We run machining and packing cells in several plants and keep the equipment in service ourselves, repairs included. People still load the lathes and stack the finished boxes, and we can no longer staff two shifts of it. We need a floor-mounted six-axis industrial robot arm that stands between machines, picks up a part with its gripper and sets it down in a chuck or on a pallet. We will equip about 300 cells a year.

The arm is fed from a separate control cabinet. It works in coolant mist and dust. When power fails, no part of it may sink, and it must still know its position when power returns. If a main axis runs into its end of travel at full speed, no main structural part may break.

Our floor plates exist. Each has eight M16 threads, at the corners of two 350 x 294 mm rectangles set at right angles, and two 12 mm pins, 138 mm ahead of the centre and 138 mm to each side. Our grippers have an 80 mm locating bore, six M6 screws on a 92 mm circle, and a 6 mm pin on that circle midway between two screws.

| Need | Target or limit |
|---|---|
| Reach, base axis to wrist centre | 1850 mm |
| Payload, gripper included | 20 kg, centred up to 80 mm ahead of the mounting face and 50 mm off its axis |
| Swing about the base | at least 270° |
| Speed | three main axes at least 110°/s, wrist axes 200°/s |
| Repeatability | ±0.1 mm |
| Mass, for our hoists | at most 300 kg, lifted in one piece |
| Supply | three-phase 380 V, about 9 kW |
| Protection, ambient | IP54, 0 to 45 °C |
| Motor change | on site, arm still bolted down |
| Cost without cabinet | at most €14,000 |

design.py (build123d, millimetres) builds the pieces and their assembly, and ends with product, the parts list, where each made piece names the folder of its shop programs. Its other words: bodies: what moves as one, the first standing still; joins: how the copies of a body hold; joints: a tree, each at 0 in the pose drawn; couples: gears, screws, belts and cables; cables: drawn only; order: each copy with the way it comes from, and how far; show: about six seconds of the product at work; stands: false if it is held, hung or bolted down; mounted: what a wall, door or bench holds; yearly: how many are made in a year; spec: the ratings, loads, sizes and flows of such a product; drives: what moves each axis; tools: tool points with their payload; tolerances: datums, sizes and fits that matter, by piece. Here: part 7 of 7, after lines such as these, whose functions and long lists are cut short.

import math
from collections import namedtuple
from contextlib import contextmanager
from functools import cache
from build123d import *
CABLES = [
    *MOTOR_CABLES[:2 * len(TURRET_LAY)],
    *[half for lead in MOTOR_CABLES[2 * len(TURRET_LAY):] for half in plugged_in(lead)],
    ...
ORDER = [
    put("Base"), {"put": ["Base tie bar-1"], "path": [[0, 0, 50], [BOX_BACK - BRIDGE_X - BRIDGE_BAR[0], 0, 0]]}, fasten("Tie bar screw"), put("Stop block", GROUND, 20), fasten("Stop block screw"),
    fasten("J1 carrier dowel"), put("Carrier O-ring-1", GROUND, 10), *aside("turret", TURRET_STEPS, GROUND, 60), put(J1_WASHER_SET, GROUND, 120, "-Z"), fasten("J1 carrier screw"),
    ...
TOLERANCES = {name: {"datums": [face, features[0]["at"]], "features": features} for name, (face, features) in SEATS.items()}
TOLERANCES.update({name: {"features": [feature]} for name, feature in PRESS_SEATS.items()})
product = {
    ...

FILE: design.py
    # Electrics. The cabinet (three-phase 380 V, behind a 16 A breaker) holds the six servo drivers with their overload trips, a 220 V
    # transformer for those of J4 to J6, the fused 24 V supply, the brake outputs and the stop button's two-channel torque cut, which
    # also drops the brakes. Its two cables end on the base's connectors. Each motor has its own driver and its own power lead.
    #   Motor phases, power connector (16 A a pin): J1 and J2 8 A, 24 A peak, two pins a phase, on 4 x 2.5 mm2; J3 4.5 A, 13.5 A peak, and
    #     J4 4.8 A, 14 A peak, on 4 x 1 mm2; J5 and J6 2.8 A, 8.4 A peak, on 4 x 0.75 mm2. Bundled at 40 C, these cores bear 11, 6.4 and 5.1 A.
    #     Each of the forearm's two power couplings carries one wrist motor only. The leads of J3 to J6 and the arm's bonding lead pass the arm coupling, 16 A a pin.
    #   24 V, 4 A, power connector: one brake output for each motor, on the fifth and sixth core of that motor's power lead.
    #   5 V, 1 A, encoder connector: each encoder's supply and RS-485 pair from its driver, in its own screened lead.
    #   3.6 V, under 1 mA, battery board: two lithium cells, through diodes, a fuse and the grey lead to the third pair of each encoder lead.
    #   Earth: from the power connector to its own screw in the base, and on the fourth core of each power lead to the motor's frame.
    #     Bonding leads of 2.5 mm2 go to the turret's earth screw, and from screw to screw to the lower arm, the elbow and the forearm.
    "cables": CABLES,
    "order": ORDER,
    "show": [
        {"move": {"J1": -50, "J2": 45, "J3": 5, "J5": 40}, "seconds": 1.2},
        {"move": {"J2": 20, "J3": -10, "J5": 80, "J6": 90}, "seconds": 0.8},
        {"move": {"J1": 120, "J2": -15, "J3": -25, "J4": 90, "J5": -60, "J6": -180}, "seconds": 1.8},
        {"move": {"J2": 35, "J3": 15, "J4": 0, "J5": 40, "J6": 0}, "seconds": 1.2},
        {"move": {"J1": 0, "J2": 0, "J3": 0, "J5": 0}, "seconds": 1.4}],
    "tolerances": TOLERANCES,
    "stands": False,
    "mounted": ["Base-1"],
    "spec": {"grams": 250000, "volts": 380, "watts": 9000, "ip": 54},
}
